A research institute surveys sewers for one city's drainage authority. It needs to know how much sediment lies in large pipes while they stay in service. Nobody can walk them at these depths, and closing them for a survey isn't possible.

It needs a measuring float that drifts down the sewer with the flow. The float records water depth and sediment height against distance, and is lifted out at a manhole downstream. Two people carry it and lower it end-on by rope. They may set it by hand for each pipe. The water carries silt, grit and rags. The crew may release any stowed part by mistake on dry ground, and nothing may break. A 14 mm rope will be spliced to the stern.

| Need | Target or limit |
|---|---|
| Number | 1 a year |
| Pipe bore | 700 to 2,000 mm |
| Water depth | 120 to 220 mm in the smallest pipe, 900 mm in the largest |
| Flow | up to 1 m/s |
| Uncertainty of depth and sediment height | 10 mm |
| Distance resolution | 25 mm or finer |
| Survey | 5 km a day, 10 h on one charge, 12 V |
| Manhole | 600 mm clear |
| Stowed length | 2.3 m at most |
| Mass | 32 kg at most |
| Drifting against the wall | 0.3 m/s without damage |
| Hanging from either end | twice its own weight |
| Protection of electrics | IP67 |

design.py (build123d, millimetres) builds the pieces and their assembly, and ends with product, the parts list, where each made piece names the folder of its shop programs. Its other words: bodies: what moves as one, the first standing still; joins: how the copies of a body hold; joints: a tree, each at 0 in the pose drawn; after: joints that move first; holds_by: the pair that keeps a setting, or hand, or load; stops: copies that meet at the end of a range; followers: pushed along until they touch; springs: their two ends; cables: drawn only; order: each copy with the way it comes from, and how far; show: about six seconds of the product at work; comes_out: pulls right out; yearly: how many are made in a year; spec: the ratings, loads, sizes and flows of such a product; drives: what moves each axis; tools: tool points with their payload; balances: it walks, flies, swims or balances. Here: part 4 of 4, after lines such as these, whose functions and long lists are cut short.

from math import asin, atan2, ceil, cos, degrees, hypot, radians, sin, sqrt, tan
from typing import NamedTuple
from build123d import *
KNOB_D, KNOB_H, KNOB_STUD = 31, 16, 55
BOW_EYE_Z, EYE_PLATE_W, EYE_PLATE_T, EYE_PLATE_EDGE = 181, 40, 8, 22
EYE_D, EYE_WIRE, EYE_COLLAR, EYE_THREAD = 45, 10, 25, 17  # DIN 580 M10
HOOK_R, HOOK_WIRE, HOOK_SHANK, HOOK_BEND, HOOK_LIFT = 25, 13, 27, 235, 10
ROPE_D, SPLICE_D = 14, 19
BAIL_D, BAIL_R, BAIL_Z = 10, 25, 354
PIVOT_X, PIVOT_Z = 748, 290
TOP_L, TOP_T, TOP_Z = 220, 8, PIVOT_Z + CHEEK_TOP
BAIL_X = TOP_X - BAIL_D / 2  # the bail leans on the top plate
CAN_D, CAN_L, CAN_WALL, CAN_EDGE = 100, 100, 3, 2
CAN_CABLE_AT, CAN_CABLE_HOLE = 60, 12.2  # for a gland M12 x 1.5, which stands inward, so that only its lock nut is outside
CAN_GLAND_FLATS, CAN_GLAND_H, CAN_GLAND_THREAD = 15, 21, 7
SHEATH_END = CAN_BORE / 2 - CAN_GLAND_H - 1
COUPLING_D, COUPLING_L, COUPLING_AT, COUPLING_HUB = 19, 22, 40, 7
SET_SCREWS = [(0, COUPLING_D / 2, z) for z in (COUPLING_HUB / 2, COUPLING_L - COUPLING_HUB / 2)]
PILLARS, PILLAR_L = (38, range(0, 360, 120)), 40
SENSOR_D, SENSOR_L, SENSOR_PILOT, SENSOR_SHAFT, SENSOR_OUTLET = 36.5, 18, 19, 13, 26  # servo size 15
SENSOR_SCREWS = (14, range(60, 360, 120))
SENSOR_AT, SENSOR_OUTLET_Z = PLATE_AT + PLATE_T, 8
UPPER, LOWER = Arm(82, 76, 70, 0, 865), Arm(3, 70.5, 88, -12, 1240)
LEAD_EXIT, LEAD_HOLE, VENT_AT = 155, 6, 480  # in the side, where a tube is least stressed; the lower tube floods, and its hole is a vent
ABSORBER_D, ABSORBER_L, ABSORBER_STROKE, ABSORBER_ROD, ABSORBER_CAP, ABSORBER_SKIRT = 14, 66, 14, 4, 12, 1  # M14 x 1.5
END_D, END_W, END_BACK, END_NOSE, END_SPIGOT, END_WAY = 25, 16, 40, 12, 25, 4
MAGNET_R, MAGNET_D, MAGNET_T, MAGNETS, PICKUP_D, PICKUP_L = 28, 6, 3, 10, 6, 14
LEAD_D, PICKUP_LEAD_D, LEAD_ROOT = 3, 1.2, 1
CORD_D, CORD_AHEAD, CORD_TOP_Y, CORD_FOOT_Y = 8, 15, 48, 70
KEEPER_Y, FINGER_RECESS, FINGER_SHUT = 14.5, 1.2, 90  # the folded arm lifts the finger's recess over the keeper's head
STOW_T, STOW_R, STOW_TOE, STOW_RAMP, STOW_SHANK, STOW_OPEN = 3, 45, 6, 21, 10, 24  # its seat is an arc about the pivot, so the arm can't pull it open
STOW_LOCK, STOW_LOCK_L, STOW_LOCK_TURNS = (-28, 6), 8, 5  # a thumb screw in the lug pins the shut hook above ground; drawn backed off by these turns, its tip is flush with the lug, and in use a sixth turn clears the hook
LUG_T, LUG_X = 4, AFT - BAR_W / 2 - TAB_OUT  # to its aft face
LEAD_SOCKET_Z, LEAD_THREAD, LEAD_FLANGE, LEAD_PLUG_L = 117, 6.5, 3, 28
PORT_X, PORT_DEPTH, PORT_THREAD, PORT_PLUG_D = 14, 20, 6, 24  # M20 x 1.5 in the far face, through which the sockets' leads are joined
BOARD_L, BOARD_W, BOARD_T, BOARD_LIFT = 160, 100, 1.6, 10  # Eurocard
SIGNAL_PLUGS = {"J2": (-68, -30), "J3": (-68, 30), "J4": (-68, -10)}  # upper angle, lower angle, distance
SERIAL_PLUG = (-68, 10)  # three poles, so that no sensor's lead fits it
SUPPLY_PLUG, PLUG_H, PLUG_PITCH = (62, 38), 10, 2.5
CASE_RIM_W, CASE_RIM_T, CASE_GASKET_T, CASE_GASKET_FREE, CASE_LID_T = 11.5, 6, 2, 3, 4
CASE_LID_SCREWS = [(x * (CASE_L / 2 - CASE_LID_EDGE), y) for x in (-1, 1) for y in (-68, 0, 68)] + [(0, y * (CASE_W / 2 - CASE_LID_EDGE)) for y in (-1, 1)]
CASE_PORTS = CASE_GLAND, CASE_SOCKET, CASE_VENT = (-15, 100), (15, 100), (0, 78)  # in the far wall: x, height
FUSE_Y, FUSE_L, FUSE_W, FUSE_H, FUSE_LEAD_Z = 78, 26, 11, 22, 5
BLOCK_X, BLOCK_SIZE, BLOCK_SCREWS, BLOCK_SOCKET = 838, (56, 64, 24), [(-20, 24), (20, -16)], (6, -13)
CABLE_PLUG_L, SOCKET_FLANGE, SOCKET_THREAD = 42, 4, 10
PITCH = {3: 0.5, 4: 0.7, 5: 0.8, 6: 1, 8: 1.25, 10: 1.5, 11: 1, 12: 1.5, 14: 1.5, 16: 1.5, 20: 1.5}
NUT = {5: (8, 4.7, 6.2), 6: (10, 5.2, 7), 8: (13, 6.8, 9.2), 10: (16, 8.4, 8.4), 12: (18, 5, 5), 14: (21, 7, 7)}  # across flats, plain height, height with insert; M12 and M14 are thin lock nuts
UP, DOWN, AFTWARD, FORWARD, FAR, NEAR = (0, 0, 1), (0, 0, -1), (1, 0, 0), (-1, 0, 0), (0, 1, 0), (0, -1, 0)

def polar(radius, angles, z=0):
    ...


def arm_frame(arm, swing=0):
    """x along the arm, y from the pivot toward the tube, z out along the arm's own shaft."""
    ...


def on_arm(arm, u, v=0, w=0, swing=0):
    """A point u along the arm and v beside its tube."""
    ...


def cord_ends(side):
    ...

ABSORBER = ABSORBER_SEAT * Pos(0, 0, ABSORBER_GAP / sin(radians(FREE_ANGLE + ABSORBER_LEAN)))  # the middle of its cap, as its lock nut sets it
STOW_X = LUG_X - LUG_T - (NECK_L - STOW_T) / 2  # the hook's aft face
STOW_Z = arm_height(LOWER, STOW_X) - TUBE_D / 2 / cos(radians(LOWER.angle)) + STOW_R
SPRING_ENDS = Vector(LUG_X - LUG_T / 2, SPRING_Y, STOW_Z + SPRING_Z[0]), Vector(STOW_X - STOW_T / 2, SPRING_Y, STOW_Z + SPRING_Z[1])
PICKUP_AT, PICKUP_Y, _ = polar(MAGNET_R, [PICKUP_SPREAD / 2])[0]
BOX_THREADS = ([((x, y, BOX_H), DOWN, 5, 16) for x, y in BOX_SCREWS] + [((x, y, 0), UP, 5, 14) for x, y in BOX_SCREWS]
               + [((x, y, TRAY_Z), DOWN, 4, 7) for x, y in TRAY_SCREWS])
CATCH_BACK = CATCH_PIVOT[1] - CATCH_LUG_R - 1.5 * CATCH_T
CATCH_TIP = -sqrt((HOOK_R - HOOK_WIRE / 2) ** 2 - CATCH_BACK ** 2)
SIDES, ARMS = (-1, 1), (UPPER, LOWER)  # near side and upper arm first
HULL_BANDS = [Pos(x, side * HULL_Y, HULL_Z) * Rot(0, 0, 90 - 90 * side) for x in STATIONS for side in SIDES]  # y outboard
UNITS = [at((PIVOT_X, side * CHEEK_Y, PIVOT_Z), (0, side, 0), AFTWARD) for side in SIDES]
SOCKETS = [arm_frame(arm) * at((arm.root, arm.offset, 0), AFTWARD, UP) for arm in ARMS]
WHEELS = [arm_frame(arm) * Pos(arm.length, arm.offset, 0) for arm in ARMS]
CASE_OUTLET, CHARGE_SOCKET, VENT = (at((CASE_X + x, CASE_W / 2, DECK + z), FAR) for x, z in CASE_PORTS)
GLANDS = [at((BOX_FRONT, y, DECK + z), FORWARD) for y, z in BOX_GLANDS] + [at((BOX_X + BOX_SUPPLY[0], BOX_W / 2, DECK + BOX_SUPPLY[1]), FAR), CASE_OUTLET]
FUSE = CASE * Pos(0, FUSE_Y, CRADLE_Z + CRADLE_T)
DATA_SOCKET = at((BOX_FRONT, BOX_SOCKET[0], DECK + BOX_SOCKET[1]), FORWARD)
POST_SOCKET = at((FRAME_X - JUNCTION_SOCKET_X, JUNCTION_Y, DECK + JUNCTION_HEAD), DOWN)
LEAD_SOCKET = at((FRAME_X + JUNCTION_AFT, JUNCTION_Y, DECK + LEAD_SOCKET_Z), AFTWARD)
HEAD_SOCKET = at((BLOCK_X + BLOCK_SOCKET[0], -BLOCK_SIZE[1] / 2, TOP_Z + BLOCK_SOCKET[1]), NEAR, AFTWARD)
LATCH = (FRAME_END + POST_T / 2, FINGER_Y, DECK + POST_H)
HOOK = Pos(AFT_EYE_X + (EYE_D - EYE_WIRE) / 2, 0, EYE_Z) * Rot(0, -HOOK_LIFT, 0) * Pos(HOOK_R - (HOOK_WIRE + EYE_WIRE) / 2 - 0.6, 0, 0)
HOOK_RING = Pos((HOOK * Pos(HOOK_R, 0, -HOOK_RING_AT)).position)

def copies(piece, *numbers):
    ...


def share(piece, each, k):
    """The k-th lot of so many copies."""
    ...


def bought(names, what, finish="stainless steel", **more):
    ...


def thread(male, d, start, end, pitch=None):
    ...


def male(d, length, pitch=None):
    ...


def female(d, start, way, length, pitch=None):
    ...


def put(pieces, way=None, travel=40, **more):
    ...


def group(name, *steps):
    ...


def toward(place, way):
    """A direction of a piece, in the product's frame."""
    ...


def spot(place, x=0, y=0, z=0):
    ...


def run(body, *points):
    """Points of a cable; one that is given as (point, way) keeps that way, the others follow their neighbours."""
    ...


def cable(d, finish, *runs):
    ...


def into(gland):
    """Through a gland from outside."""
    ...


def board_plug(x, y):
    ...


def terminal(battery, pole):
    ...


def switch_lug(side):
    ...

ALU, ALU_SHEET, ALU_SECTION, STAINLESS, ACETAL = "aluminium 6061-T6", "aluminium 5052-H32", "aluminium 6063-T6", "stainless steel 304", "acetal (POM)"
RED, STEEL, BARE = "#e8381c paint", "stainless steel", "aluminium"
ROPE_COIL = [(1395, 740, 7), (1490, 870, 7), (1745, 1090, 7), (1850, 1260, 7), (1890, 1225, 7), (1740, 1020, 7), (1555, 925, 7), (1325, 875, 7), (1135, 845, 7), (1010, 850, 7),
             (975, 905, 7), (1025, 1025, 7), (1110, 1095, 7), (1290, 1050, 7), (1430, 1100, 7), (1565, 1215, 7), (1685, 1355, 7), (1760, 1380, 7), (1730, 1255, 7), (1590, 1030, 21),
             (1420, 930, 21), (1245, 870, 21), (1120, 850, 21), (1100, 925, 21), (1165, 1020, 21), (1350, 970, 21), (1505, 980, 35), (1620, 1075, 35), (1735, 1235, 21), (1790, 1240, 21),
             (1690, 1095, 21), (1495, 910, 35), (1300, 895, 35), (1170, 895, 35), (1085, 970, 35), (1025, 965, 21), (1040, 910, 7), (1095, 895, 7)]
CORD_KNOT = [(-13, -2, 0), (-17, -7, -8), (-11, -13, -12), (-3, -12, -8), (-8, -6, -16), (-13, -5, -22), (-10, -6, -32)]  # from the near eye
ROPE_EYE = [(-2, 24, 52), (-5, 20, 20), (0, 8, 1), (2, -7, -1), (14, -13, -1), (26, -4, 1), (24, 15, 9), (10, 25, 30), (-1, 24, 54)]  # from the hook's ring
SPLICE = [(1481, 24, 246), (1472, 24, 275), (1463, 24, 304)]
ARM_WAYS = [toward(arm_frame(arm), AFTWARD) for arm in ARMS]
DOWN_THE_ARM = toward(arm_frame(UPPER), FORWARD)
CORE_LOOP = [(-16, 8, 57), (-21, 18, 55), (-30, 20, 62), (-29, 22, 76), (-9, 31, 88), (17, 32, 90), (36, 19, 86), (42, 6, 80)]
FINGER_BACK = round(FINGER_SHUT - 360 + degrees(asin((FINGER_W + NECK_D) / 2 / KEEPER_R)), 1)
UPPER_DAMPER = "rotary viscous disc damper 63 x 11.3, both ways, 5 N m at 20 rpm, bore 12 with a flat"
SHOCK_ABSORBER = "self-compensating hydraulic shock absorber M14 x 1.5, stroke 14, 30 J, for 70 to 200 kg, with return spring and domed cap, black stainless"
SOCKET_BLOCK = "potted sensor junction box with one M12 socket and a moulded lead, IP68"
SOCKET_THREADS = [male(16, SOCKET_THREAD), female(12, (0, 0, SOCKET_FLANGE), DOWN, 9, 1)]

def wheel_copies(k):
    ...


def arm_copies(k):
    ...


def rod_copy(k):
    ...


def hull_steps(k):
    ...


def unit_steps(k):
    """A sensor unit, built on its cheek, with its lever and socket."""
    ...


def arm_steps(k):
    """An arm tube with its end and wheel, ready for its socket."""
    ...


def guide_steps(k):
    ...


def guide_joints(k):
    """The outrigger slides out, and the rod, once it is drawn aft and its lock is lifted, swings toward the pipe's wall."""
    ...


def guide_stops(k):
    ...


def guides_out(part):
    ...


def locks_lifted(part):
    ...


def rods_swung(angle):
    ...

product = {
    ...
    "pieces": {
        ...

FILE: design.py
        **bought("Magnet", "MAGNET 6x3", "nickel"), **bought("Stow pad", "FOOT 20x6", "black rubber"), **bought("Post pad", "FOOT 12x4", "black rubber"),
        **bought("Sealing washer", "bonded seal M5, 5.7 x 10 x 1, stainless with a nitrile lip", material=STAINLESS, grams=0.3),
        **bought("Shaft seal", "rotary shaft seal 15 x 26 x 7, type AS, nbr, stainless spring, packed with grease", "black rubber", material="rubber", grams=5.5),
        **bought("Circlip", "bore circlip DIN 472 32 x 1.2, groove 33.7 x 1.3", "blackened spring steel", material="spring steel", grams=2.3, flexible=True),
        **bought("Rod pin", "slotted spring pin ISO 8752 3 x 16, heavy duty, stainless", material="stainless spring steel 301", grams=0.5, flexible=True),
        **bought("Shaft key", "parallel key DIN6885 A 4 x 4 x 10, stainless", material=STAINLESS, grams=1.2),
        # The damper brings the freed upper arm to its buffer with 0.05 J in place of 3.6.
        **bought("Upper damper", UPPER_DAMPER, "zinc steel", material="steel DC01", grams=80), **bought("Upper damper rotor", UPPER_DAMPER, "black plastic", material="PA6-GF30", grams=15),
        **bought("Absorber", SHOCK_ABSORBER, "blackened steel", material=STAINLESS, grams=55,
                 threads=[thread(True, ABSORBER_D, (0, 0, -ABSORBER_SKIRT - ABSORBER_STROKE), (0, 0, -ABSORBER_SKIRT - ABSORBER_STROKE - ABSORBER_L))]),
        **bought("Absorber rod", SHOCK_ABSORBER, material=STAINLESS, grams=9), **bought("Absorber nut", "ISO4035 M14x1.5"),
        **bought("Coupling", "metal bellows coupling 19 x 22, bores 6, for set screws M3", BARE, material=ALU, grams=12,
                 threads=[female(3, p, NEAR, COUPLING_D / 2 - 3) for p in SET_SCREWS]),
        **bought("Angle sensor", "conductive plastic servo potentiometer size 15, 5k, 340 degrees, 0.1%", "black plastic", material=ALU, grams=38,
                 threads=[female(3, p, UP, 7) for p in polar(*SENSOR_SCREWS)]),
        **bought("Angle sensor shaft", "conductive plastic servo potentiometer size 15, 5k, 340 degrees, 0.1%", material=STAINLESS, grams=5),
        **bought("Distance pick-up", "bipolar Hall latch 5 V, 4 mA, open collector, in a potted barrel 6 x 14, side lead", "black plastic", material="PA6", grams=1),
        **bought("Wheel bush", "flanged plain bush 10 x 12 x 7, flange 18, acetal", "dark grey plastic", material=ACETAL, grams=0.6),
        **bought("Pillar", "brass spacer bolt M3 x 40, stud 6, hexagon 5.5", "brass", material="brass C360", grams=8.7, threads=[male(3, 6), female(3, (0, 0, PILLAR_L), DOWN, 7)]),
        **bought("Board standoff", "brass spacer bolt M3 x 10, stud 6, hexagon 5.5", "brass", material="brass C360", grams=2.1, threads=[male(3, 6), female(3, (0, 0, BOARD_LIFT), DOWN, 7)]),
        **bought("Clamp screw", "wing screw M6 x 20, DIN 316, stainless", material=STAINLESS, grams=15, threads=[male(6, 20)]),
        **bought("Latch screw", "knurled thumb screw M5 x 12, with collar, head 20 x 11.5", "brass", material="brass C360", grams=17, threads=[male(5, 12)]),
        **bought("Stow lock", "knurled thumb screw M5 x 8, with collar and nylon patch, head 20 x 11.5", "brass", material="brass C360", grams=16, threads=[male(5, STOW_LOCK_L)]),
        **bought("Clamp knob", "knurled knob 31 with stainless stud M5 x 55", "black plastic", material="PA6-GF30", grams=23, threads=[male(5, KNOB_STUD)]),
        **bought("Eye bolt", "eye bolt DIN580 M10, 230 kg, stainless A2", material=STAINLESS, grams=93, threads=[male(10, EYE_THREAD)]),
        **bought("Rope hook", "forged eye hook 250 kg with a lug for its catch, eye 20, galvanised", "zinc steel", material="steel C45", grams=165),
        **bought("Hook catch", "sprung safety catch for a 250 kg eye hook, stainless", material=STAINLESS, grams=3.5),
        **bought("Shock cord", "soft elastic cord 8 mm, free length 285, 0.33 N per mm up to 100% of stretch", "white fabric", material="rubber", grams=14),
        **bought("Logger box", "IP67 enclosure 336 x 208 x 103, polycarbonate, with knock-outs and brass inserts", "#d9d6c8 plastic", material="PC", grams=900,
                 threads=[female(d, point, way, length) for point, way, d, length in BOX_THREADS]),
        **bought("Box lid", "clear lid for IP67 enclosure 336 x 208", "clear", material="PC", grams=365),
        **bought("Box gasket", "self-adhesive seal for IP67 enclosure 336 x 208, closed-cell EPDM 8 x 7", "black rubber", material="foam", grams=10),
        **bought("Lid screw", "slotted lid screw M5 x 30, head 14", "blackened steel", material=STAINLESS, grams=10, threads=[male(5, 30)]),
        **bought("Desiccant bag", "silica gel bag 30 g", "white fabric", material="fabric", grams=32),
        **bought("Arm grommet", "push-in cable grommet for a 6 mm hole, cable 3 mm", "black rubber", material="rubber", grams=0.2),
        **bought("Cable gland", "polyamide cable gland M16 x 1.5 for cable 4 to 7 mm, IP68", "black plastic", material="PA6", grams=6.4, threads=[male(16, 8)]),
        **bought("Can gland", "polyamide cable gland M12 x 1.5 for cable 3.5 to 7 mm, IP68", "black plastic", material="PA6", grams=3.9, threads=[male(12, CAN_GLAND_THREAD)]),
        **bought("Can gland nut", "gland locknut M12 x 1.5, nylon", "black plastic", material="PA6", grams=1, threads=[female(12, (0, 0, 0), UP, NUT[12][1])]),
        **bought("Case vent", "screw-in membrane vent M16 x 1.5, IP68", "black plastic", material="PA6", grams=4, threads=[male(16, 8)]),
        **bought("Gland nut", "gland locknut M16 x 1.5, nylon", "black plastic", material="PA6", grams=1.3, threads=[female(16, (0, 0, 0), UP, 4)]),
        **bought("Port plug", "polyamide blanking plug M20 x 1.5 with O-ring, IP68", "grey plastic", material="PA6", grams=3, threads=[male(20, PORT_THREAD)]),
        **bought("Panel socket", "sealed panel socket M12 A, 4 poles, 4 A, with M16 x 1.5 fixing thread and flying leads", "nickel", material="brass C360", grams=18, threads=SOCKET_THREADS),
        **bought("Charge socket", "sealed panel socket M12 B, 4 A, with M16 x 1.5 fixing thread and flying leads", "nickel", material="brass C360", grams=18, threads=SOCKET_THREADS),
        **bought("Cable plug", "moulded cable plug M12 A, 4 pins, straight, IP68", "black plastic", material="PA6", grams=14, threads=[male(12, 8, 1)]),
        **bought("Grey cable plug", "moulded cable plug M12 A, 4 pins, straight, IP68, grey", "#c9ccd6 plastic", material="PA6", grams=14, threads=[male(12, 8, 1)]),
        **bought("Lead socket", "sealed panel socket M8, 4 poles, with M11 x 1 fixing thread and flying leads", "nickel", material="brass C360", grams=6,
                 threads=[male(11, LEAD_THREAD), female(8, (0, 0, LEAD_FLANGE), DOWN, 7, 1)]),
        **bought("Lead plug", "cable plug M8, 4 pins, straight, IP68", "black plastic", material="PA6", grams=5, threads=[male(8, 6, 1)]),
        **bought("Socket cap", "screw cap M12 for a circular connector", "black plastic", material="PA6", grams=2, threads=[male(12, 8, 1)]),
        **bought("Socket block", SOCKET_BLOCK, "dark grey plastic", material="PA6", grams=92, threads=[female(4, (x, y, 0), DOWN, 12) for x, y in BLOCK_SCREWS]),
        **bought("Block socket", SOCKET_BLOCK, "nickel", material="brass C360", grams=18, threads=SOCKET_THREADS[1:]),
        **bought("Signal connector", "keyed board connector JST XH, 4 poles, header with its plug", "white plastic", material="PA6", grams=1),
        **bought("Serial connector", "keyed board connector JST XH, 3 poles, header with its plug", "white plastic", material="PA6", grams=0.8),
        **bought("Supply connector", "keyed board connector JST XH, 2 poles, header with its plug", "white plastic", material="PA6", grams=0.6),
        **bought("Tilt sensor", "single-axis MEMS inclinometer for circuit boards, 30 degrees either way, 0.1 degrees, analogue, 5 V, 4 mA", "black plastic", material="PA6", grams=1),
        **bought("Battery", "sealed lead-acid battery 6 V 4 Ah, 70 x 47 x 101", "black plastic", material="ABS", grams=720),
        **bought("Battery fuse", "in-line holder with a mini blade fuse 2 A 32 V", "black plastic", material="PA6", grams=6),
        **bought("Main switch", "toggle switch M6, on-off, SPST, 3 A 250 V", "nickel", material="brass C360", grams=5, threads=[thread(True, 6, (0, 0, 0), (0, 0, CASE_LID_T + 4), 0.75)]),
        **bought("Switch boot", "sealing boot with nut for a toggle switch M6", "white rubber", material="silicone", grams=4, threads=[female(6, (0, 0, 0), UP, 5, 0.75)]),
        **bought("Post plug", "ribbed plug for square tube 25 x 2", "#e8381c plastic", material="LDPE", grams=4),
        **bought("Outrigger plug", "ribbed plug for square tube 10 x 1.5", "#c9ccd6 plastic", material="LDPE", grams=0.5),
    },
    "bodies": {
        "frame": ["Hull tube-1"],
        "upper arm": [*arm_copies(1), *copies("Upper tube screw", 1, 2), *copies("Distance pick-up", 1, 2), "Upper damper rotor-1", "Arm grommet-1", "Cord clamp-1", "Clamp screw-1"],
        "lower arm": arm_copies(2) + copies("Lower tube screw", 1, 2),
        "crown wheel": wheel_copies(1) + share("Magnet", MAGNETS, 1),
        "bed roller": wheel_copies(2),
        **{f"guide {k}": [f"Outrigger-{k}", f"Outrigger plug-{k}", f"Rod holder-{k}", *share("Outrigger stop", 2, k)] for k in range(1, 5)},
        **{f"{body} {k}": [f"Rod {body}-{k}"] for body in ("swivel", "lock", "nut") for k in range(1, 5)},
        **{f"rod {k}": [rod_copy(k), f"Rod pin-{k}"] for k in range(1, 5)},
        "absorber": ["Absorber rod-1"],
        "latch": ["Latch finger-1"],
        "stow hook": ["Stow hook-1"],
        "stow lock": ["Stow lock-1"],
    },
    "joins": [
        # gap-filling polyurethane adhesive in the hulls and at the noses, epoxy in the arm tubes
        *[[f"{piece}-{k}", f"Hull tube-{k}", "glue"] for piece in ("Stern plug", "Bulkhead") for k in (1, 2)], *[[f"Nose-{k}", f"Bulkhead-{k}", "glue"] for k in (1, 2)],
        *[[f"Nose-{k}", f"Bow band-{k}", "glue"] for k in (1, 2)], *[[f"Foam core-{k}", f"Bulkhead-{k}", "glue"] for k in (1, 2)],
        ["Arm end-1", "Upper arm-1", "glue"], ["Arm end-2", "Lower arm-1", "glue"], ["Tube plug-1", "Upper arm-1", "glue"], ["Lower plug-1", "Lower arm-1", "glue"],
        *[[pick_up, "Arm end-1", "glue"] for pick_up in copies("Distance pick-up", 1, 2)],
        # adhesive tape
        ["Stow pad-1", "Cross bar-2", "glue"], ["Post pad-1", "Latch post-1", "glue"], ["Lid pad-1", "Case lid-1", "glue"], ["Battery cradle-1", "Case tray-1", "glue"],
        ["Desiccant bag-1", "Mounting plate-1", "glue"], ["Battery fuse-1", "Battery cradle-1", "glue"], ["Box gasket-1", "Logger box-1", "glue"],
        # strong thread lock keeps the eyes from turning with their ropes
        ["Eye nut-1", "Eye bolt-1", "glue"], ["Eye bolt-2", "Latch post-1", "glue"],
        # each band squeezes its liner onto the hull
        *[[f"Band liner-{n}", f"Hull tube-{2 - n % 2}", "clamp"] for n in range(1, 7)],
        *[[band, f"Band liner-{n}", "clamp"] for n, band in enumerate(copies("Bow band", 1, 2) + copies("Hull band", 1, 2, 3, 4), 1)],
        # TIG welds
        *[[f"Saddle-{n}", f"Cross bar-{(n + 1) // 2}", "weld"] for n in range(1, 5)], ["Absorber lug-1", "Cross bar-1", "weld"], ["Stow lug-1", "Cross bar-2", "weld"],
        *[[f"Outrigger-{k}", f"Rod holder-{k}", "weld"] for k in range(1, 5)],
        *[[piece, side, "weld"] for piece in ("Fore end bar-1", "Aft end bar-1", "Cord bail-1") for side in ("Near rail-1", "Far rail-1")],
        *[[side, piece, "weld"] for side in copies("Case side", 1, 2) for piece in ("Case tray-1", "Case rim-1")], ["Case rim-1", "Case tray-1", "weld"],
        ["Guide post-1", "Guide foot-1", "weld"],
        # pressed, sprung and clamped in; side washers keep the bushes in, and a cover the magnets
        ["Post plug-1", "Guide post-1", "press"], *[[*pair, "press"] for k in range(1, 5) for pair in ((f"Outrigger plug-{k}", f"Outrigger-{k}"), (f"Rod pin-{k}", rod_copy(k)))],
        *[join for k in (1, 2) for join in (
            [f"Shaft seal-{k}", f"Bearing housing-{k}", "press"], [f"Circlip-{k}", f"Bearing housing-{k}", "snap"],
            *[[ring, f"Pivot shaft-{k}", "press"] for ring in share("Bearing inner ring", 2, k)],
            [("Upper lever-1", "Lower lever-1")[k - 1], f"Pivot shaft-{k}", "clamp"], *[[b, f"Arm end-{k}", "press"] for b in share("Wheel bush", 2, k)])],
        ["Buffer ring-1", "Stop pin-1", "press"], ["Buffer ring-2", "Stop pin-2", "press"], ["Buffer ring-3", "Stop pin-2", "press"],
        *[[m, "Crown disc-1", "press"] for m in share("Magnet", MAGNETS, 1)], ["Arm grommet-1", "Upper arm-1", "snap"],
        ["Tilt sensor-1", "Logger board-1", "solder"],
        # only the header is soldered, and the plug pulls off it
        *[[c, "Logger board-1", "solder"] for c in copies("Signal connector", 1, 2, 3) + ["Serial connector-1", "Supply connector-1"]],
        ["Rope hook-1", "Eye bolt-2", "linked"],
    ],
    "joints": [
        {"name": "upper arm", "type": "hinge", "on": "frame", "moves": "upper arm", "at": [PIVOT_X, 0, PIVOT_Z], "axis": FAR, "range": [0, UPPER.swing]},
        # the hook holds it only while it is stowed; afloat, its flooded tube and metal roller lay it on the bed with 6 to 7 N
        {"name": "lower arm", "type": "hinge", "on": "frame", "moves": "lower arm", "at": [PIVOT_X, 0, PIVOT_Z], "axis": FAR, "range": [0, LOWER.swing],
         "after": {"stow hook": STOW_OPEN}, "holds_by": ["Stow hook-1", "Lower arm-1"]},
        {"name": "crown wheel", "type": "hinge", "on": "upper arm", "moves": "crown wheel", "at": spot(WHEELS[0]), "axis": FAR},
        {"name": "bed roller", "type": "hinge", "on": "lower arm", "moves": "bed roller", "at": spot(WHEELS[1]), "axis": FAR},
        *[joint for k in range(1, 5) for joint in guide_joints(k)],
        # turned across the notch, the finger keeps the folded upper arm down
        {"name": "latch", "type": "hinge", "on": "frame", "moves": "latch", "at": LATCH, "axis": UP, "range": [FINGER_BACK, FINGER_SHUT], "holds_by": ["Latch screw-1", "Latch finger-1"]},
        {"name": "stow hook", "type": "hinge", "on": "frame", "moves": "stow hook", "at": [STOW_X, 0, STOW_Z], "axis": AFTWARD, "range": [0, STOW_OPEN]},
        # screwed in, its tip enters the shut hook; screwed out, it leaves the lug
        {"name": "stow lock", "type": "screw", "on": "frame", "moves": "stow lock", "at": [LUG_X, STOW_LOCK[0], STOW_Z + STOW_LOCK[1]], "axis": AFTWARD, "pitch": PITCH[5],
         "range": [-360 * STOW_LOCK_TURNS, 360 * ceil(LUG_T / PITCH[5])], "comes_out": True},
        {"name": "absorber", "type": "slide", "on": "frame", "moves": "absorber", "at": spot(ABSORBER), "axis": toward(ABSORBER, DOWN), "range": [0, ABSORBER_STROKE]},
    ],
    "followers": [{"joint": "absorber", "between": ["Absorber rod-1", "Arm socket-2"], "toward": -1}],
    "drives": [],  # the flow carries it, and the pipe moves both arms
    "balances": True,  # it floats level by its buoyancy, and the lower arm then reaches down between the hulls
    "stops": [
        {"joint": "upper arm", "at": 0, "between": ["Arm socket-1", "Buffer ring-1"]}, {"joint": "upper arm", "at": UPPER.swing, "between": ["Upper arm-1", "Post pad-1"]},
        {"joint": "lower arm", "at": 0, "between": ["Lower arm-1", "Stow pad-1"]}, {"joint": "lower arm", "at": LOWER.swing, "between": ["Lower lever-1", "Buffer ring-2"]},
        *[{"joint": "stow hook", "at": end, "between": ["Stow hook-1", "Stow screw-2"]} for end in (0, STOW_OPEN)],
        *[{"joint": "latch", "at": end, "between": ["Latch finger-1", "Latch keeper-1"]} for end in (FINGER_BACK, FINGER_SHUT)],
        *[stop for k in range(1, 5) for stop in guide_stops(k)],
    ],
    # elastic cords that only pull; they press the wheel on the crown with 3 to 8 N, and sliding their clamp sets this
    "springs": [*[{"copy": f"Shock cord-{k}", "from": ["frame", tuple(a)], "to": ["upper arm", tuple(b)]} for k, (a, b) in enumerate(map(cord_ends, SIDES), 1)],
                {"copy": "Stow spring-1", "from": ["frame", tuple(SPRING_ENDS[0])], "to": ["stow hook", tuple(SPRING_ENDS[1])]}],
    # Supply rails
    #   12 V, 59 mA: two 6 V 4 Ah blocks in series, 2 A blade fuse, main switch, supply cable, J1, a second fuse and the reverse diode on the logger board.
    #     A comparator and a MOSFET behind that diode cut the load off at 10.9 V, and take it on again at 12.2 V; some 20 uA are left.
    #     A charge lasts some 55 hours. The charge socket lies between fuse and switch, and is keyed unlike the data socket. The coin cell only keeps the clock.
    #   5 V, 54 mA: the board's regulator, for the logic, both angle sensors, the tilt sensor and both distance pick-ups.
    # Inputs
    #   Upper angle sensor: near yellow cable, J2, converter channel 0. Lower angle sensor: far yellow cable, J3, converter channel 1.
    #   Tilt sensor: on the logger board, converter channel 2; its averaged reading corrects both angles.
    #   Distance pick-ups A and B: four-core black lead in the upper arm, its plug on the junction post, grey cable, socket block, white lead, J4, one interrupt pin each.
    #   Data socket: J5, serial driver. There is no motor, brake, fan or stop button; the rope stops the float.
    "cables": [
        cable(7, "#f2c218 rubber", run("frame", (spot(UNITS[0], -SHEATH_END, 0, CAN_CABLE_AT), FORWARD), (spot(UNITS[0], -CAN_D / 2 - 6, 0, CAN_CABLE_AT), FORWARD),
              (668, -84, 290), (662, -58, 312), (672, -62, 340), (690, -80, 336), (680, -100, 312), (660, -116, 282), (662, -126, 254), (686, -130, 233), (724, -130, 223),
              (768, -128, 231), (806, -104, 252), *into(GLANDS[0]), (930, -52, 270), board_plug(*SIGNAL_PLUGS["J2"]))),
        cable(7, "#f2c218 rubber", run("frame", (spot(UNITS[1], -SHEATH_END, 0, CAN_CABLE_AT), FORWARD), (spot(UNITS[1], -CAN_D / 2 - 6, 0, CAN_CABLE_AT), FORWARD),
              (666, 112, 280), (664, 126, 254), (686, 130, 233), (724, 130, 223), (768, 128, 231), (806, 104, 252), *into(GLANDS[1]), (930, 52, 270), board_plug(*SIGNAL_PLUGS["J3"]))),
        *[cable(2.5, "grey rubber", run("frame", (spot(unit, -SHEATH_END, 0, CAN_CABLE_AT), AFTWARD), *(spot(unit, *p) for p in CORE_LOOP), (spot(unit, SENSOR_OUTLET, 0, SENSOR_AT + SENSOR_OUTLET_Z), FORWARD)))
          for unit in UNITS],
        cable(6, "#c9ccd6 rubber", run("frame", (spot(HEAD_SOCKET, z=SOCKET_FLANGE + CABLE_PLUG_L), NEAR), (843, -112, 326), (840, -136, 294), (828, -145, 237), (800, -148, 198), (753, -148, 184),
              (706, -146, 200), (668, -142, 232), (631, -120, 260), (609, -60, 250), ((606, 22, 237), FAR), (spot(POST_SOCKET, z=SOCKET_FLANGE + CABLE_PLUG_L), UP))),
        cable(5, "white rubber", run("frame", ((BLOCK_X - 18, -22, TOP_Z - BLOCK_SIZE[2]), DOWN), ((BLOCK_X - 18, -22, 300), DOWN), *into(GLANDS[2]), (940, -14, 275), board_plug(*SIGNAL_PLUGS["J4"]))),
        cable(4, "grey rubber", run("frame", (spot(DATA_SOCKET, z=-SOCKET_THREAD), AFTWARD), (940, 14, 275), board_plug(*SERIAL_PLUG))),
        *[cable(PICKUP_LEAD_D, "black rubber", run("upper arm", (on_arm(UPPER, UPPER.length - PICKUP_AT - PICKUP_D / 2 - LEAD_ROOT, side * PICKUP_Y), DOWN_THE_ARM),
                                                   (on_arm(UPPER, UPPER.length - END_BACK + 1, side * PICKUP_LEAD_D / 2), DOWN_THE_ARM))) for side in SIDES],
        cable(LEAD_D, "black rubber",
              run("upper arm", (on_arm(UPPER, UPPER.length - END_BACK + 1), DOWN_THE_ARM), (on_arm(UPPER, UPPER.length - 80), DOWN_THE_ARM),
                  (on_arm(UPPER, LEAD_EXIT + 40, 0, 3), DOWN_THE_ARM), (on_arm(UPPER, LEAD_EXIT, 0, -7), toward(arm_frame(UPPER), (-0.3, 0, -1))),
                  on_arm(UPPER, LEAD_EXIT - 22, 6, -19), on_arm(UPPER, 100, 14, -20)),
              # a hanging loop gives the length that the folded arm takes
              run("frame", (662, 34, 376), (656, 52, 358), (656, 60, 330), (656, 64, 280), (669, 62, 260), (682, 56, 280), (679, 50, 310), (spot(LEAD_SOCKET, z=LEAD_FLANGE + LEAD_PLUG_L), FORWARD))),
        # both sockets are screwed in with their leads free; these are drawn out of the port, soldered, sleeved and tucked back
        cable(1.5, "grey rubber", run("frame", (spot(LEAD_SOCKET, z=-LEAD_THREAD), FORWARD), (610, 49, 325), (603, 51, 322), (606, 49, 316), spot(POST_SOCKET, z=-SOCKET_THREAD))),
        cable(6, "black rubber", run("frame", (spot(CASE_OUTLET, z=-9), FAR), (spot(CASE_OUTLET, z=24), FAR), (1215, 160, 287), *into(GLANDS[3]), (1166, 56, 269), (1122, 41, 266), board_plug(*SUPPLY_PLUG))),
        cable(1.8, "black rubber", run("frame", terminal(-1, -1), (1233, -30, 317), (1233, 50, 317), (1237, 76, 312), (spot(CASE_OUTLET, z=-9), FAR))),
        cable(1.8, "blue rubber", run("frame", terminal(-1, 1), (1242, 0, 319), terminal(1, -1))),
        cable(1.8, "red rubber", run("frame", terminal(1, 1), (1238, 68, 314), (1230, 77, 304), (1229, 78, 286), (spot(FUSE, -FUSE_L / 2, 0, FUSE_LEAD_Z), AFTWARD))),
        # the switch's two wires are long enough for the lid to be lifted and their push-on terminals pulled
        cable(1.8, "red rubber", run("frame", (spot(FUSE, FUSE_L / 2, 0, FUSE_LEAD_Z), AFTWARD), (1283, 78, 286), (1282, 77, 306), (1279, 64, 316), (1279, 46, 316), (1270, 37, 316), (1261, 42, 317), switch_lug(-1))),
        cable(1.8, "red rubber", run("frame", switch_lug(1), (1268, 63, 317), (1257, 62, 315), (1254, 46, 315), (1247, 38, 315), (1240, 45, 318), (1247, 66, 319), (1244, 79, 312), (spot(CASE_OUTLET, z=-9), FAR))),
        cable(1.8, "red rubber", run("frame", switch_lug(-1), (1258, 45, 319), (1251, 50, 321), (1254, 66, 321), (1266, 78, 312), (spot(CHARGE_SOCKET, z=-SOCKET_THREAD), FAR))),
        cable(1.8, "black rubber", run("frame", terminal(-1, -1), (1262, -56, 316), (1281, -38, 315), (1284, 20, 314), (1284, 60, 313), (1275, 76, 312), (spot(CHARGE_SOCKET, z=-SOCKET_THREAD), FAR))),

        cable(8, "white fabric", run("frame", (BAIL_X - 4, -CORD_FOOT_Y, BAIL_Z + 9), (BAIL_X - 12, -35, BAIL_Z + 10), (BAIL_X - 12, 35, BAIL_Z + 16), (BAIL_X - 4, CORD_FOOT_Y, BAIL_Z + 14))),
        cable(6, "white fabric", run("frame", *[(BAIL_X + x, y - CORD_FOOT_Y, BAIL_Z + z) for x, y, z in CORD_KNOT])),
        # bow strop and tow line
        cable(7, "black rope", run("frame", (512, 0, 221), (552, 0, 216), (574, 0, 201), ((584, 0, BOW_EYE_Z), DOWN), (566, 0, 164), (538, 0, 181), (510, 0, 211))),
        cable(6, "#d07a28 rope", run("frame", (516, 0, 215), (502, 9, 227), (492, 0, 213), (500, -9, 223), (494, 0, 237), (478, 8, 229), (350, 200, 245), (197, 500, 177), (-38, 1091, 4))),
        # the rope that holds the float back, with its eye splice in the hook's ring
        cable(ROPE_D, "#8a7440 rope", run("frame", *[spot(HOOK_RING, *p) for p in ROPE_EYE])),
        cable(SPLICE_D, "#a08a58 rope", run("frame", *SPLICE)),
        cable(ROPE_D, "#8a7440 rope", run("frame", SPLICE[-1], (1450, 35, 361), (1469, 60, 410),
              (1530, 100, 415), (1603, 150, 363), (1656, 215, 248), (1707, 270, 123), (1735, 360, 20), (1650, 410, 7), (1450, 440, 7), (1370, 580, 7), *ROPE_COIL)),
    ],
    "order": [
        *hull_steps(1), *hull_steps(2),
        group("fore bar", put("Cross bar-1"), put(copies("Saddle", 1, 2), DOWN), put("Absorber lug-1", DOWN),
              put(["Absorber-1", "Absorber rod-1"], toward(ABSORBER, DOWN), 50), put("Absorber nut-1", toward(ABSORBER, DOWN), ABSORBER_L)),
        group("aft bar", put("Cross bar-2"), put(copies("Saddle", 3, 4), DOWN), put("Stow lug-1", FORWARD), put("Stow pad-1", DOWN),
              put("Stow hook-1", FORWARD), put(copies("Stow screw", 1, 2), FORWARD), put("Stow spring-1", in_place="opened"), put("Stow lock-1", AFTWARD)),
        put("@hull 1"), put("@fore bar", UP), put("@aft bar", UP), put("@hull 2", DOWN, 60),
        *[put(f"{piece}-{n}", toward(band, way), travel) for n, band in enumerate(HULL_BANDS, 1) for piece, way, travel in (("Band bolt", FAR, 55), ("Band block", NEAR, 30), ("Band nut", NEAR, 20))],
        put(copies("Guide block", 1, 2, 3, 4), UP),
        *unit_steps(1), *unit_steps(2),
        group("stop 1", put("Stop pin-1"), put("Buffer ring-1", FAR, 60)), group("stop 2", put("Stop pin-2"), put("Buffer ring-2", FAR, 60), put("Buffer ring-3", NEAR, 60)),
        group("top", put("Top plate-1"), put(["Socket block-1", "Block socket-1"], DOWN), put(copies("Block screw", 1, 2), UP)),
        group("head", put("@unit 1"), put("@stop 1", FAR, 80), put("@stop 2", FAR, 80), put("@unit 2", FAR, 100), put("@top", path=[[0, 0, 0.5], [240, 0, 0]]), put(copies("Top screw", 1, 2, 3, 4), UP)),
        group("frame", put("Near rail-1"), put("Fore end bar-1", UP), put("Aft end bar-1", UP), put("Far rail-1", FAR, 60), put("Cord bail-1", UP, 60),
              put("Eye plate-1", FORWARD), put(copies("Eye plate screw", 1, 2, 3, 4), AFTWARD),
              put("Eye bolt-1", FORWARD), put("Eye nut-1", AFTWARD), put("Junction post-1", FORWARD), put(copies("Junction screw", 1, 2), AFTWARD), put("Panel socket-2", DOWN, 20), put("Lead socket-1", AFTWARD, 12), put("Port plug-1", FAR, 15),
              put("Latch post-1", AFTWARD), put(copies("Post screw", 1, 2, 3, 4), FORWARD), put("Eye bolt-2", AFTWARD), put("Post pad-1", UP), put("Latch keeper-1", UP), put("Latch finger-1", UP), put("Latch screw-1", UP),
              group("box", put("Logger box-1"), *[put(f"Cable gland-{n}", toward(GLANDS[n - 1], UP), 20) for n in range(1, 5)], put("Panel socket-1", FORWARD, 25), put("Socket cap-1", FORWARD, 20),
                    put(copies("Gland nut", 1, 2, 3, 6), AFTWARD, 20), put("Gland nut-4", path=[[0, -25, 0], [-40, 0, 0], [0, 0, 80]]), put("Mounting plate-1", UP, 120), put(copies("Mounting screw", 1, 2, 3, 4), UP, 120),
                    put(copies("Board standoff", 1, 2, 3, 4), UP, 120), group("board", put("Logger board-1"), put(copies("Signal connector", 1, 2, 3) + ["Serial connector-1", "Supply connector-1", "Tilt sensor-1"], UP, 20)),
                    put("@board", UP, 120), put(copies("Board screw", 1, 2, 3, 4), UP, 120), put("Desiccant bag-1", UP, 120), put("Box gasket-1", UP), put("Box lid-1", UP), put(copies("Lid screw", 1, 2, 3, 4), UP)),
              put("@box", UP, 140), put(copies("Box screw", 1, 2, 3, 4), DOWN),
              group("case", put("Case tray-1"), put(copies("Corner bar", 1, 2, 3, 4), UP, 100), put(copies("Case rivet", 1, 2, 5, 6), NEAR, 15), put(copies("Case rivet", 3, 4, 7, 8), FAR, 15),
                    put("Case side-1", FORWARD), put("Case side-2", AFTWARD), put("Case rim-1", UP), put(["Cable gland-5", "Charge socket-1", "Case vent-1"], FAR, 20), put("Socket cap-2", FAR, 20),
                    *[put(nut, path=[[0, -25, 0], [-x, 0, 0], [0, 0, 60]]) for nut, (x, _) in zip(copies("Gland nut", 5, 8), CASE_PORTS)], put("Gland nut-7", path=[[0, -25, 0], [0, 0, 80]])),
              put("@case", UP, 140), put(copies("Sealing washer", 1, 2, 3, 4), UP, 140), put(copies("Case screw", 1, 2, 3, 4), UP, 140), put(copies("Case nut", 1, 2, 3, 4), DOWN),
              put("Battery cradle-1", UP, 100), put("Battery-1", UP, 140), put("Battery-2", UP, 140), put("Battery fuse-1", UP, 100), put("Case gasket-1", UP),
              group("post", put("Guide foot-1"), put("Guide post-1", UP), put("Post plug-1", UP)),
              group("case lid", put("Case lid-1"), put("@post", UP), put("Guide post screw-1", DOWN), put("Lid pad-1", DOWN), put("Main switch-1", DOWN), put("Switch boot-1", UP)),
              put("@case lid", UP, 60), put(share("Case lid screw", len(CASE_LID_SCREWS), 1), UP),
              put("@head", UP, 200), put(copies("Foot bolt", 1, 2, 3, 4), UP, 180), put(copies("Foot nut", 1, 2, 3, 4), DOWN),
              put("Cable plug-1", NEAR, 120), put("Grey cable plug-1", DOWN, 15),
              put("Rope hook-1", AFTWARD, 80, turn={"at": spot(HOOK), "axis": FAR, "angle": 80 + HOOK_LIFT}),
              put("Hook catch-1", NEAR, 40, turn={"at": spot(HOOK, CATCH_TIP, 0, CATCH_BACK), "axis": FAR, "angle": 18}), put("Catch rivet-1", NEAR, 15)),
        put("@frame", UP, 80), put(copies("Frame washer", *range(1, 9)), UP, 180), put(copies("Frame screw", *range(1, 9)), UP, 180),
        *[step for k in range(1, 5) for step in guide_steps(k)],
        put("Clamp boss-1", path=[[0, 0, 47], [-120, 0, 0]]), put("Clamp knob-1", path=[[0, 0, 62], [-120, 0, 0]]), put("Clamp boss-2", UP, 260), put("Clamp knob-2", UP, 260),
        *arm_steps(1), *arm_steps(2),
        put("@arm 2", ARM_WAYS[1], 1300), put(copies("Lower tube screw", 1, 2), toward(SOCKETS[1], NEAR), 220),
        put("@arm 1", ARM_WAYS[0], 120), put(copies("Upper tube screw", 1, 2), toward(SOCKETS[0], NEAR), 25),
        put("Lead plug-1", path=[[8, 0, 0], [0, 25, 0], [-120, 0, 0]]), put(copies("Shock cord", 1, 2), in_place="tied"),  # threaded through the clamp, and tied round the bail
    ],
    "show": [
        {"move": {**guides_out(1), **locks_lifted(1), "stow hook": STOW_OPEN}, "seconds": 0.6},
        {"move": {**rods_swung(20), "upper arm": 45, "crown wheel": -200}, "seconds": 0.8},
        {"move": locks_lifted(0), "seconds": 0.3},
        {"move": {"lower arm": 36, "upper arm": 35, "crown wheel": -560, "bed roller": 450}, "seconds": 1.2},
        {"move": {"lower arm": 20, "upper arm": 55, "crown wheel": -920, "bed roller": 900}, "seconds": 1},
        {"move": {"lower arm": 30, "upper arm": 30, "crown wheel": -1280, "bed roller": 1350}, "seconds": 1},
        {"move": {**locks_lifted(1), "lower arm": 0, "upper arm": 0, "crown wheel": -1440, "bed roller": 1440}, "seconds": 0.9},
        {"move": rods_swung(0), "seconds": 0.5},
        {"move": {**guides_out(0), **locks_lifted(0), "stow hook": 0}, "seconds": 0.6},
    ],
    "tools": [{"on": f"Wheel axle-{k}", "at": spot(wheel), "payload_kg": 0} for k, wheel in enumerate(WHEELS, 1)],  # the feelers carry nothing
    "spec": {
        "grams": 24000,
        "volts": 12, "watts": 0.7, "run_hours": 10, "ip": 67,
        # twice its weight on either eye, as it is lowered into the manhole; the arms' torques are those of the cords and of their own weight, with a margin
        "loads": [{"on": "Eye bolt-1", "newtons": 550, "way": FORWARD}, {"on": "Eye bolt-2", "newtons": 550, "way": AFTWARD},
                  {"joint": "upper arm", "newton_metres": 13}, {"joint": "lower arm", "newton_metres": 20}],
    },
}
